Party shops and festival stalls want heart-shaped sunglasses that guests wear for an evening and then drop into a bag. Adults of all head sizes buy them, in one size and many colours. The whole pair should look like one piece of clear coloured candy. It is sat on, dropped, and worn outdoors with sweat and sun. It is sold as novelty eyewear with no UV claim, but must not strain the eyes.

The maker is a consumer-plastics firm with moulding, thermoforming, a toolroom, CNC routing, laser cutting, welding, printing and hand assembly. It buys in wire goods, stampings, optical sheet, fasteners and packaging.

| Need | Target or limit |
|---|---|
| Volume | 300,000 pairs a year |
| Factory cost, packed | at most 0.80 dollars |
| Heads | 140 to 160 mm wide at the ears; ears 110 mm behind the front |
| Nose | about 18 mm wide, 11 mm below its saddle; flanks 25° from vertical, seen from the front |
| Cover for each eye | at least 55 x 45 mm |
| Grip on the head | 0.3 to 1.2 N a side |
| Pulling on | 1.5 N outward at each ear, without crack or lasting bend |
| Folding | each temple stays where it is left, and one finger moves it |
| Lens power | within 0.12 dioptre of zero |
| Light passed | 43 to 80% |
| Mass | at most 30 g |
| Folded | fits a pouch 160 x 65 x 30 mm inside |
| Drop | 1.5 m on to a hard floor |

**Design reasoning**

**What the head and hand ask**

The worst regular load is the pull as the glasses go on. 1.5 N at an ear bend 100 mm behind the hinge puts 1.5 x 100 = 150 N mm on that hinge. The same pull bends the bridge, about 108 mm ahead of the ear, with 1.5 x 108 = 162 N mm. Grip is the other half of the problem: heads differ by 10 mm a side, yet the force must stay between 0.3 and 1.2 N.

**Decisions**

1. **Hearts without a rim.** A frame with two glazed lenses needs two more mouldings a pair, 600,000 a year, and two fitting steps. Cutting the front from sheet leaves nose pads and hinge parts to be bonded on. One moulding carries lenses, bridge, pads and hinge lugs. This serves the cost aim and the candy look. Each heart is about 66 x 56 mm.

2. **Clear polycarbonate, dyed through.** Acrylic is clear but too brittle for the drop. Polypropylene is tough but hazy at this thickness. Polycarbonate is clear and tough, and its modulus of about 2.3 GPa lets it act as the spring. Dye in the resin saves a coating; thicker places simply look darker.

3. **A bowed lens with no power.** The front follows the face: at the hinges its front surface lies 4.5 mm further back than at the bridge. Both lens faces are spheres about one centre, 500 and 497.6 mm in radius. For an index of 1.586 the power is 0.586 x (1/0.5 - 1/0.4976 + 0.586 x 0.0024/(1.586 x 0.5 x 0.4976)), or about -0.004 dioptre.

4. **Grip from the plastic itself.** Spring hinges would add bought parts and show through. Instead the temples curve inward, so that their inner faces are 121 mm apart at the ear bends.
   - A bar 8 mm high and 3 mm thick gives 100³/(3 x 2300 x 18) = 8 mm per newton. With the front and hinge I estimate 20 mm per newton, still to be tested.
   - A 140 mm head then feels 9.5/20 = 0.5 N, and a 160 mm head 19.5/20 = 1.0 N.
   - Straight temples on the same hinges would stand 136 mm apart and give only 2/20 = 0.1 N on the small head.
   - The lens is 2.4 mm thick, because bending stiffness rises with the cube of thickness and mass only in proportion.

5. **A bridge that carries the bending.** It swells on its back to 3.5 mm. Near its ends it is about 3 mm thick and 8 mm high, so the stress is 162/(8 x 3²/6) = 13.5 MPa before any concentration. Radii of 3 mm below and 1.5 mm above ease the corners.

6. **Pads that leave the mould.** Each pad is a fin 17.5 mm long and 5 mm high, slanted 25° to match the nose and splayed 6° away from it. The faces start about 17.6 mm apart and open toward the rims. Each side of the fin tapers by about 9.6°, so at mid-length the outer face keeps 3.6° of draft despite the splay; this runs out toward the fin's ends, where the foot is undercut by less than 0.01 mm.

7. **A moulded hinge with one screw.** Fixed temples would make the pair about 144 mm deep, against a 30 mm pouch. Metal hinges add parts and an insertion step. A snapped-in plastic pin cannot be adjusted for friction. So a lug on the front, 4 mm across and 2.55 mm high, sits in a fork on the temple, and an M1.4 screw joins them.
   - The plain 1.4 mm shank passes 1.5 mm holes in the upper knuckle and lug. Only the lower knuckle is threaded, over 2.8 mm, twice the screw's diameter.
   - Head and thread both hold the temple, so the screw turns with it and folding does not unscrew it.
   - The lug's bore is set 0.05 mm toward the lens and the fork's hole 0.05 mm away from it. The open temple thus bears on the shank without lost motion.

8. **Friction set by the screw.** A temple of about 3.7 g with its centre 65 mm out needs 0.0037 x 9.81 x 65 = 2.4 N mm to stay put. I aim for 5 to 20 N mm. Of 25 N in the screw, an estimated 11.5 N reaches the lug. Two faces at friction 0.3 and 1.47 mm mean radius give 2 x 0.3 x 11.5 x 1.47 = 10 N mm. The slot is 2.6 mm high at the pin, which leaves 0.05 mm to close.

9. **An open stop at the outer edge.** The temple's square end meets a land 2.8 to 4.3 mm outboard of the pin, where the end is solid beside the slot. The force there is 150/3.55 = 42 N at mid-land. A land 1 mm nearer the pin would take 150/2.55 = 59 N and peak at an estimated 54 MPa, over the 40 MPa I allow. In proportion to the force, this one peaks at about 54 x 2.55/3.55 = 39 MPa. The hearts are drawn wide enough at the hinges to carry it. The screw pulls the lug as hard as the land is pressed: 42/((4 - 1.5) x 2.55) = 7 MPa on average beside the bore. Inboard of the land the shoulder is 0.3 mm lower, which leaves room for the temple's gate stub.

10. **Temples that fold within the front's width.** They bend down by about 35° at the ear and widen into a rounded paddle about 8 mm across. Folded, the first meets the far lens at 86° and the second lies on it at about 82°. The tips stay within the front's overall width, though they show beside the heart points.

**Making 300,000 pairs**

- **Front:** injection moulded in a mirror-polished mould that opens along the line of sight and parts in the middle of the lens edge. Two side pins form the lug bores. One gate under the bridge, in the thickest wall, fills both lenses alike. A short router cut trims its stub. Ejectors press near the hinges, away from the direct view.
- **Temples:** injection moulded in left and right pairs, in a mould that opens across the flat of the bar. The slot is open along that pull, with 0.5° of draft a side. Side pins form the stepped screw hole. The 1 mm edge radii are kind to the skin and release from the mould.
- **Screws:** bought stainless eyewear screws, M1.4 x 7, with a cross recess.

**Putting a pair together**

1. Trim the gates and match the mouldings by colour.
2. Lay the front in a padded nest and slide the left fork over its lug from behind.
3. Drive the screw from above. The bore's chamfer and the lower knuckle's 0.3 mm lead-in guide it. Use no thread-locking compound, which can crack polycarbonate.
4. Set the screw by folding torque, then do the right side.
5. Fold both temples several times, clean and bag.

**Check against the brief**

- Volume: to be tested; cycle times at try-out set the number of cavities.
- Cost: not costed. The one-piece front, moulded hinges, uncoated lenses and two bought screws serve it. Resin, machine time, screws, hand work and packing must be summed against 0.80 dollars before tooling is ordered.
- Heads and ears: the bend lies 110 mm behind the front, met. Comfort is to be tested.
- Nose: the pads suit the 18 mm width; fit is to be tested. On noses with steep flanks the lens edge may touch up to about 0.25 mm before the pads.
- Eye cover: met over the heart's full width and height, about 66 x 56 mm against 55 x 45 mm; toward its point it covers less.
- Grip: to be tested; 0.5 to 1.0 N expected.
- Pulling on: to be tested. I allow 40 MPa, and the land outboard of the lug is estimated to peak at 39 MPa. That leaves little to my own limit, though the yield lies at about 62 MPa. The peak is scaled from another land, so it must first be worked out for this one as drawn.
- Folding: to be tested. Friction is sensitive to a few hundredths of a millimetre in the slot, so each screw is set by the temple's folding torque and not by the driver's torque alone. With no spring washer, wear means retightening.
- Lens power: about -0.004 dioptre as drawn, against 0.12. Uneven shrinkage can add power and prism, which strain the eyes, so both are to be measured on moulded fronts.
- Light passed: to be tested; the dye dose is set at 2.4 mm.
- Mass: met, 24 g against 30 g.
- Pouch: met, about 142 x 57 x 22 mm folded, in 160 x 65 x 30 mm.
- Drop: to be tested.
- Sitting: not shown. The load must be agreed with the buyer, then tried on open and folded pairs.
- Sweat and sun: not shown. The resin must be a light-stabilised grade, and tightened pairs must be tested with sweat, sun cream and strong light.

Three more points remain. The tightened fork holds tension for good, an estimated 13 MPa at the upper hole's rim against the 14 MPa I accept, so lug and slot must be matched at try-out. The thread that the screw forms strains the lower knuckle too. That stress is still to be worked out; if it is too high, the 1.2 mm pilot hole must grow. The lug's friction faces and the 0.8 mm flat of the lens edge have no draft; the faces must stay parallel as the temple turns.

design.py (build123d, millimetres) builds the pieces and their assembly, and ends with product, the parts list, where each made piece names the folder of its shop programs. Its other words: bodies: what moves as one, the first standing still; joints: a tree, each at 0 in the pose drawn; holds_by: the pair that keeps a setting, or hand, or load; stops: copies that meet at the end of a range; order: each copy with the way it comes from, and how far; show: about six seconds of the product at work; yearly: how many are made in a year; spec: the ratings, loads, sizes and flows of such a product.

FILE: design.py
import math

from build123d import *


# Front: x across from the bridge, y back toward the wearer, z up from the heart points.
# HEART runs from the top of the bridge round the outside to its underside.
HEART = [(9.5, 41.5), (12.5, 49.5), (19, 54), (31.5, 53.5), (36.5, 52), (38.5, 52), (47, 55.5), (64.5, 51.5), (70.5, 42.5),
         (66.5, 22.5), (50.5, 4.5), (44.5, 1.5), (37.5, 0), (31, 1.5), (20.5, 8), (8.5, 23.5), (5.5, 34.5)]
BOW_R, BOW_Z, BOW_ARC = 500, 28, 20  # the lens faces are concentric spheres, with next to no power
BOW_CENTRE = Vector(0, BOW_R, BOW_Z)
LENS_T = 2.4  # the front is the main spring that grips the head
LENS_EDGE_R = 0.8
BRIDGE_TOP, BRIDGE_UNDER = 42.5, 35
BRIDGE_TOP_R, BRIDGE_UNDER_R = 1.5, 3
BRIDGE_T, SWELL_W, SWELL_BLEND_R = 3.5, 16, 12  # the bridge thickens on its back
PAD_X, PAD_Z, PAD_SLANT, PAD_SPLAY = 10.4, 24, 25, 6  # the pad's face runs flush from the lens's edge
PAD_L, PAD_H, PAD_T, PAD_RIM_R, PAD_SUNK = 17.5, 5, 3.3, 0.6, 0.9
MARKS, MARK_D, MARK_DEPTH = [(64, 41.5), (67.5, 33)], 2, 0.1  # ejector marks
SEAM, SEAM_R, SEAM_STEP = [(72, 26.5), (72, 50.5), (61.5, 42), (61.5, 35)], 3, 0.05  # the outline that the mould's hinge insert leaves
DRAFT = 1.5

# Hinge: the front's lug lies in the temple's fork. Sizes run from PIN, on the axis at the fork's mid height.
PIN = Vector(66.5, 10.1, 38)
KNUCKLE_R, LUG_R, LUG_EDGE_R, ROOT_R = 2.2, 2, 0.2, 0.5
UPPER_H, SLOT_H, LOWER_H = 2, 2.6, 3.4
FORK_X, FORK_L, FORK_H = 2.5, 5, UPPER_H + SLOT_H + LOWER_H
GUSSET_ANGLE, GUSSET_R = 40, 4
SLOT_X, SLOT_L, SLOT_Z = 2.5, 5, LOWER_H + (SLOT_H - FORK_H) / 2  # the slot's floor, round end and mid height
PLAY, SLOT_DRAFT = 0.05, 0.5  # drawn open; the screw, set to 25 N, closes play and draft, and the knuckles lie flat on the lug
LUG_H = SLOT_H - PLAY
STOP_X, STOP_W, STOP_H, STOP_R, STOP_SUNK = 4.3, 3.8, 7, 1, 1.6  # the open stop; its outer edge, STOP_X, lies at the lens's edge
LAND_W, RELIEF = 1.5, 0.3  # only a land along that edge bears, and the temple's gate stub lies in the relief beside it
SCREW_D, SCREW_L, THREAD_L, SCREW_PITCH = 1.4, 7, 3, 0.3  # M1.4 x 7 eyewear screw with a plain shank; the thread that it forms locks it
HEAD_D, HEAD_H, CROSS_L, CROSS_W, CROSS_DEPTH = 2.5, 0.6, 1.3, 0.3, 0.5  # cross recess for a PH00 driver
PILOT_D, RECESS_D, RECESS_DEPTH = 1.2, 2.7, 0.7  # holes for the M1.4 screw
SHANK_DEPTH = UPPER_H + SLOT_H + SCREW_PITCH  # the clearance hole reaches into the lower knuckle and leads the thread in
BORE_D, BORE_LEAD = 1.5, 0.15  # ISO 273 fine clearance for M1.4, in the lug and the fork
BORE_Y = (SCREW_D - BORE_D) / 2  # half the play, toward the lens in the lug and back in the fork: the open temple has no lost motion

# Temple, from PIN: its middle line seen from above (x, y), and its edges seen from the side (y, z).
TEMPLE_X, TEMPLE_T, TEMPLE_EDGE_R, TIP_R = 2.8, 3, 1, 2.8  # the bar's end covers the stop's land
TEMPLE_BOW = [(TEMPLE_X, -4), (1.1, 70), (-16, 140)]
TEMPLE_TOP = [(FORK_L, FORK_H / 2), (40, 1.5), (80, -2.5), (100, -6.5), (115, -16), (135.5, -28.5)]
TEMPLE_UNDER = [(FORK_L, -FORK_H / 2), (40, -6.5), (78, -9.5), (99, -12.5), (111, -20.5), (129, -34)]

LEAN, LIFT = 2, 0.15
FOLD, SECOND_FOLD = 85.9, 82.2  # the first temple meets the far lens, the second lies on the first
GRIP, EAR_BEND = 1.5, (-4.5, 100, -9.5)  # newtons that spread each temple as the glasses are pulled on (worn: about 0.5), and where


def in_lens(x, z, depth=LENS_T):
    """The point at x and z that lies so deep behind the lens's front face; by default, on its back."""
    return Vector(x, BOW_R - math.sqrt((BOW_R - depth) ** 2 - x ** 2 - (z - BOW_Z) ** 2), z)


def nose_pad():
    """A fin that stands on z = 0 and lies along x: a segment of a disc that thins toward its round rim."""
    radius = (PAD_L ** 2 / 4 + PAD_H ** 2) / (2 * PAD_H)
    sunk = LENS_T / 2
    with BuildPart() as pad:
        with BuildSketch(Plane.YZ) as section:
            Polygon((-PAD_T / 2, -sunk), (PAD_T / 2, -sunk), (PAD_RIM_R, PAD_H), (-PAD_RIM_R, PAD_H), align=None)
            fillet(section.vertices().group_by(Axis.Y)[-1], PAD_RIM_R)
        revolve(axis=Axis((0, 0, PAD_H - radius), (0, 1, 0)))
        split(bisect_by=Plane.XY.offset(-PAD_SUNK))
    return pad.part


def hinge_insert():
    """What the mould's insert takes off the back of the lens round the left hinge."""
    with BuildPart() as insert:
        with BuildSketch(Plane.XZ) as outline:
            Polygon(*SEAM, align=None)
            fillet(outline.vertices().group_by(Axis.X)[0], SEAM_R)
        extrude(amount=-PIN.Y)
        with Locations(BOW_CENTRE):
            Sphere(BOW_R - LENS_T + SEAM_STEP, mode=Mode.INTERSECT)
    return insert.part


def hinge_lug():
    """From PIN. Its rounded edges lead it into the fork, and the bore's chamfer leads the screw in."""
    stem = PIN.Y - in_lens(PIN.X, PIN.Z, LENS_T / 2).Y
    with BuildPart() as lug:
        with BuildSketch(Plane.XY.offset(SLOT_Z)):
            Trapezoid(2 * (LUG_R + stem * math.tan(math.radians(DRAFT))), stem, 90 - DRAFT, align=(Align.CENTER, Align.MAX))
            Circle(LUG_R)
        extrude(amount=LUG_H / 2, both=True)
        fillet(lug.edges().filter_by(Axis.Z, reverse=True).filter_by(Axis.X, reverse=True), LUG_EDGE_R)
        with Locations((0, BORE_Y, SLOT_Z + LUG_H / 2)):
            CounterSinkHole(BORE_D / 2, BORE_D / 2 + BORE_LEAD, counter_sink_angle=90)
    return lug.part


def hinge_stop():
    """From PIN, on the left. The open temple's end face butts on its land."""
    with BuildPart() as stop:
        with BuildSketch(Plane.XZ.offset(KNUCKLE_R)):
            with Locations((STOP_X - STOP_W / 2, 0)):
                RectangleRounded(STOP_W, STOP_H, STOP_R)
        extrude(amount=STOP_SUNK, taper=-DRAFT)
        with Locations((STOP_X - LAND_W, -KNUCKLE_R)):
            Box(STOP_W, 2 * RELIEF, FORK_H, align=(Align.MAX, Align.CENTER, Align.CENTER), mode=Mode.SUBTRACT)
    return stop.part


def make_front():
    pad, insert, lug, stop = nose_pad(), hinge_insert(), hinge_lug(), hinge_stop()
    with BuildPart() as front:
        # two hearts and the bridge
        with BuildSketch(Plane.XZ) as outline:
            with BuildLine():
                mirror(Spline(*HEART), about=Plane.YZ)
                for (x, z), crown in ((HEART[0], BRIDGE_TOP), (HEART[-1], BRIDGE_UNDER)):
                    ThreePointArc((-x, z), (0, crown), (x, z))
            make_face()
            fillet(outline.vertices().group_by(Axis.Y)[-1], BRIDGE_TOP_R)
            fillet(outline.vertices().group_by(Axis.Y)[0], BRIDGE_UNDER_R)
        extrude(amount=PIN.Y, both=True)
        # bowed both ways, with a swell behind the bridge
        with BuildSketch(Plane(BOW_CENTRE).rotated((-BOW_ARC / 2, 0, 0)) * Pos(Y=-BOW_R)) as plan:
            with Locations((0, BOW_R)):
                Circle(BOW_R)
                Circle(BOW_R - LENS_T, mode=Mode.SUBTRACT)
            Rectangle(3 * PIN.X, PIN.X, mode=Mode.INTERSECT)
            with BuildLine():
                x, y, _ = in_lens(SWELL_W / 2, BOW_Z)
                swell = ThreePointArc((-x, y), (0, BRIDGE_T), (x, y))
                Polyline(swell @ 1, (0, LENS_T / 2), swell @ 0)
            make_face()
            fillet(plan.vertices().filter_by_position(Axis.X, -SWELL_W, SWELL_W), SWELL_BLEND_R)
        revolve(axis=Axis(BOW_CENTRE, (1, 0, 0)), revolution_arc=BOW_ARC, mode=Mode.INTERSECT)
        lens_faces = front.faces().filter_by(lambda f: abs(f.normal_at().Y) > 0.5)
        fillet(lens_faces.edges().filter_by(GeomType.LINE, reverse=True), LENS_EDGE_R)

        for side in (1, -1):
            # nose pad, slanted along the inner edge and splayed away from the nose
            add(Pos(in_lens(side * PAD_X, PAD_Z)) * Rot(Y=side * (90 - PAD_SLANT)) * Rot(X=PAD_SPLAY - 90) * pad)
            # hinge: the insert's seam, the lug, the stop and the ejector marks
            hinge = Pos(side * PIN.X, PIN.Y, PIN.Z)
            add(insert if side > 0 else insert.mirror(Plane.YZ), mode=Mode.SUBTRACT)
            add(hinge * lug)
            fillet(front.edges(Select.NEW), ROOT_R)
            add(hinge * (stop if side > 0 else stop.mirror(Plane.YZ)))
            marks = [in_lens(side * x, z) for x, z in MARKS]
            with Locations([Plane(mark, z_dir=BOW_CENTRE - mark) for mark in marks]):
                Cylinder(MARK_D / 2, 2 * MARK_DEPTH, mode=Mode.SUBTRACT)
    return front.part


def fork_slot():
    """The room for the lug in the fork: open toward the front and the head, with draft, a round end and a rounded floor."""
    floor_h = SLOT_H - 2 * SLOT_X * math.tan(math.radians(SLOT_DRAFT))
    with BuildPart() as room:
        with BuildSketch(Plane.YZ.offset(SLOT_X)):
            with Locations((0, SLOT_Z)):
                SlotOverall(2 * SLOT_L, floor_h)
        extrude(amount=-2 * SLOT_X, taper=-SLOT_DRAFT)
        fillet(room.edges().group_by(Axis.X)[-1], ROOT_R)
    return room.part


def make_left_temple():
    with BuildPart() as temple:
        # from above: the bar, bowed toward the head, and the knuckle with its gusset
        with BuildSketch() as plan:
            with BuildLine():
                ThreePointArc(*TEMPLE_BOW)
            trace(line_width=TEMPLE_T)
            split(bisect_by=Plane.XZ.offset(KNUCKLE_R), keep=Keep.BOTTOM)
            with BuildLine():
                nose = CenterArc((0, 0), KNUCKLE_R, 90 + GUSSET_ANGLE, 180 - GUSSET_ANGLE)
                gusset = PolarLine(nose @ 0, FORK_L, direction=-(nose % 0))
                Polyline(nose @ 1, (FORK_X, -KNUCKLE_R), gusset @ 1)
            make_face()
            fillet(plan.vertices().sort_by_distance(gusset @ 1)[0], GUSSET_R)
        extrude(amount=PIN.Z, both=True)
        # from the side: bent down behind the ear
        with BuildSketch(Plane.YZ) as profile:
            with BuildLine():
                for points in (TEMPLE_TOP, TEMPLE_UNDER):
                    Spline(*points, tangents=[(1, 0), Vector(points[-1]) - Vector(points[-2])])
                Line(TEMPLE_TOP[-1], TEMPLE_UNDER[-1])
                Polyline(TEMPLE_TOP[0], (-FORK_L, FORK_H / 2), (-FORK_L, -FORK_H / 2), TEMPLE_UNDER[0])
            make_face()
            fillet(profile.vertices().sort_by(Axis.X)[-2:], TIP_R)
        extrude(amount=PIN.X, both=True, mode=Mode.INTERSECT)
        flanks = temple.faces().sort_by(SortBy.AREA)[-2:]
        fillet(flanks.edges().filter_by(Axis.Z, reverse=True), TEMPLE_EDGE_R)
        add(fork_slot(), mode=Mode.SUBTRACT)
        # the screw's tip forms the thread in the lower knuckle; its plain shank passes the upper one freely and bears toward the lens
        with Locations((0, 0, FORK_H / 2)):
            CounterBoreHole(PILOT_D / 2, RECESS_D / 2, RECESS_DEPTH, depth=FORK_H)
            with Locations((0, -BORE_Y)):
                Hole(BORE_D / 2, SHANK_DEPTH)
    return temple.part


def make_right_temple():
    return mirror(make_left_temple(), about=Plane.YZ)


def make_hinge_screw():
    with BuildPart() as screw:
        Cylinder(HEAD_D / 2, HEAD_H, align=(Align.CENTER, Align.CENTER, Align.MIN))
        fillet(screw.edges().sort_by(Axis.Z)[-1], HEAD_H / 3)
        Cylinder(SCREW_D / 2, SCREW_L, align=(Align.CENTER, Align.CENTER, Align.MAX))
        chamfer(screw.edges().sort_by(Axis.Z)[0], SCREW_PITCH / 2)
        with BuildSketch(Plane.XY.offset(HEAD_H)):
            Rectangle(CROSS_L, CROSS_W)
            Rectangle(CROSS_W, CROSS_L)
        extrude(amount=-CROSS_DEPTH, mode=Mode.SUBTRACT)
    return screw.part


STAND = Pos(Z=LIFT) * Rot(X=-LEAN)
LEFT, RIGHT = STAND * Pos(PIN), STAND * Pos(-PIN.X, PIN.Y, PIN.Z)
SEAT = Pos(Z=FORK_H / 2 - RECESS_DEPTH)
UP, BACK = Plane(STAND).z_dir, Plane(STAND).y_dir
EAR = (LEFT * Pos(EAR_BEND)).position

if __name__ == "__main__":
    screw = make_hinge_screw()
    assembly = Compound(children=[
        STAND * make_front(),  # Front-1
        LEFT * make_left_temple(),  # Left temple-1
        RIGHT * make_right_temple(),  # Right temple-1
        LEFT * SEAT * screw,  # Hinge screw-1
        RIGHT * SEAT * screw,  # Hinge screw-2
    ])

BLUE = "clear #3390f0 plastic"
product = {
    "name": "Rimless heart sunglasses",
    "yearly": 300000,
    "pieces": {
        "Front": {"folder": "front", "material": "PC", "finish": BLUE},
        "Left temple": {"folder": "left_temple", "material": "PC", "finish": BLUE},
        "Right temple": {"folder": "right_temple", "material": "PC", "finish": BLUE},
        "Hinge screw": {"bought": "hardened thread-forming eyewear screw M1.4 x 7, plain 1.4 shank, thread 3 long, head 2.5, cross recess",
                        "material": "stainless steel 420", "finish": "stainless steel", "grams": 0.1,
                        "threads": [{"male": True, "d": SCREW_D, "pitch": -SCREW_PITCH, "from": [0, 0, THREAD_L - SCREW_L], "to": [0, 0, -SCREW_L]}]},
    },
    "bodies": {"front": ["Front-1"], "left temple": ["Left temple-1", "Hinge screw-1"], "right temple": ["Right temple-1", "Hinge screw-2"]},
    "joints": [
        {"name": "left fold", "type": "hinge", "on": "front", "moves": "left temple", "at": LEFT.position, "axis": UP,
         "range": [0, FOLD], "holds_by": ["Left temple-1", "Front-1"]},
        {"name": "right fold", "type": "hinge", "on": "front", "moves": "right temple", "at": RIGHT.position, "axis": -UP,
         "range": [0, FOLD], "holds_by": ["Right temple-1", "Front-1"]},
    ],
    "stops": [{"joint": f"{side.lower()} fold", "at": angle, "between": [f"{side} temple-1", "Front-1"]}
              for side in ("Left", "Right") for angle in (0, FOLD)],
    "order": [
        {"put": ["Front-1"]},
        {"put": ["Left temple-1"], "from": BACK, "travel": 15},
        {"put": ["Hinge screw-1"], "from": UP, "travel": 25},
        {"put": ["Right temple-1"], "from": BACK, "travel": 15},
        {"put": ["Hinge screw-2"], "from": UP, "travel": 25},
    ],
    "show": [
        {"move": {"left fold": FOLD}, "seconds": 1.5},
        {"move": {"right fold": SECOND_FOLD}, "seconds": 1.5},
        {"move": {"right fold": 0}, "seconds": 1.5},
        {"move": {"left fold": 0}, "seconds": 1.5},
    ],
    "spec": {"size": [144, None, 57], "grams": 24,
             "loads": [{"on": "Left temple-1", "newtons": GRIP, "way": [1, 0, 0], "at": EAR},
                       {"on": "Right temple-1", "newtons": GRIP, "way": [-1, 0, 0], "at": [-EAR.X, EAR.Y, EAR.Z]}]},
}
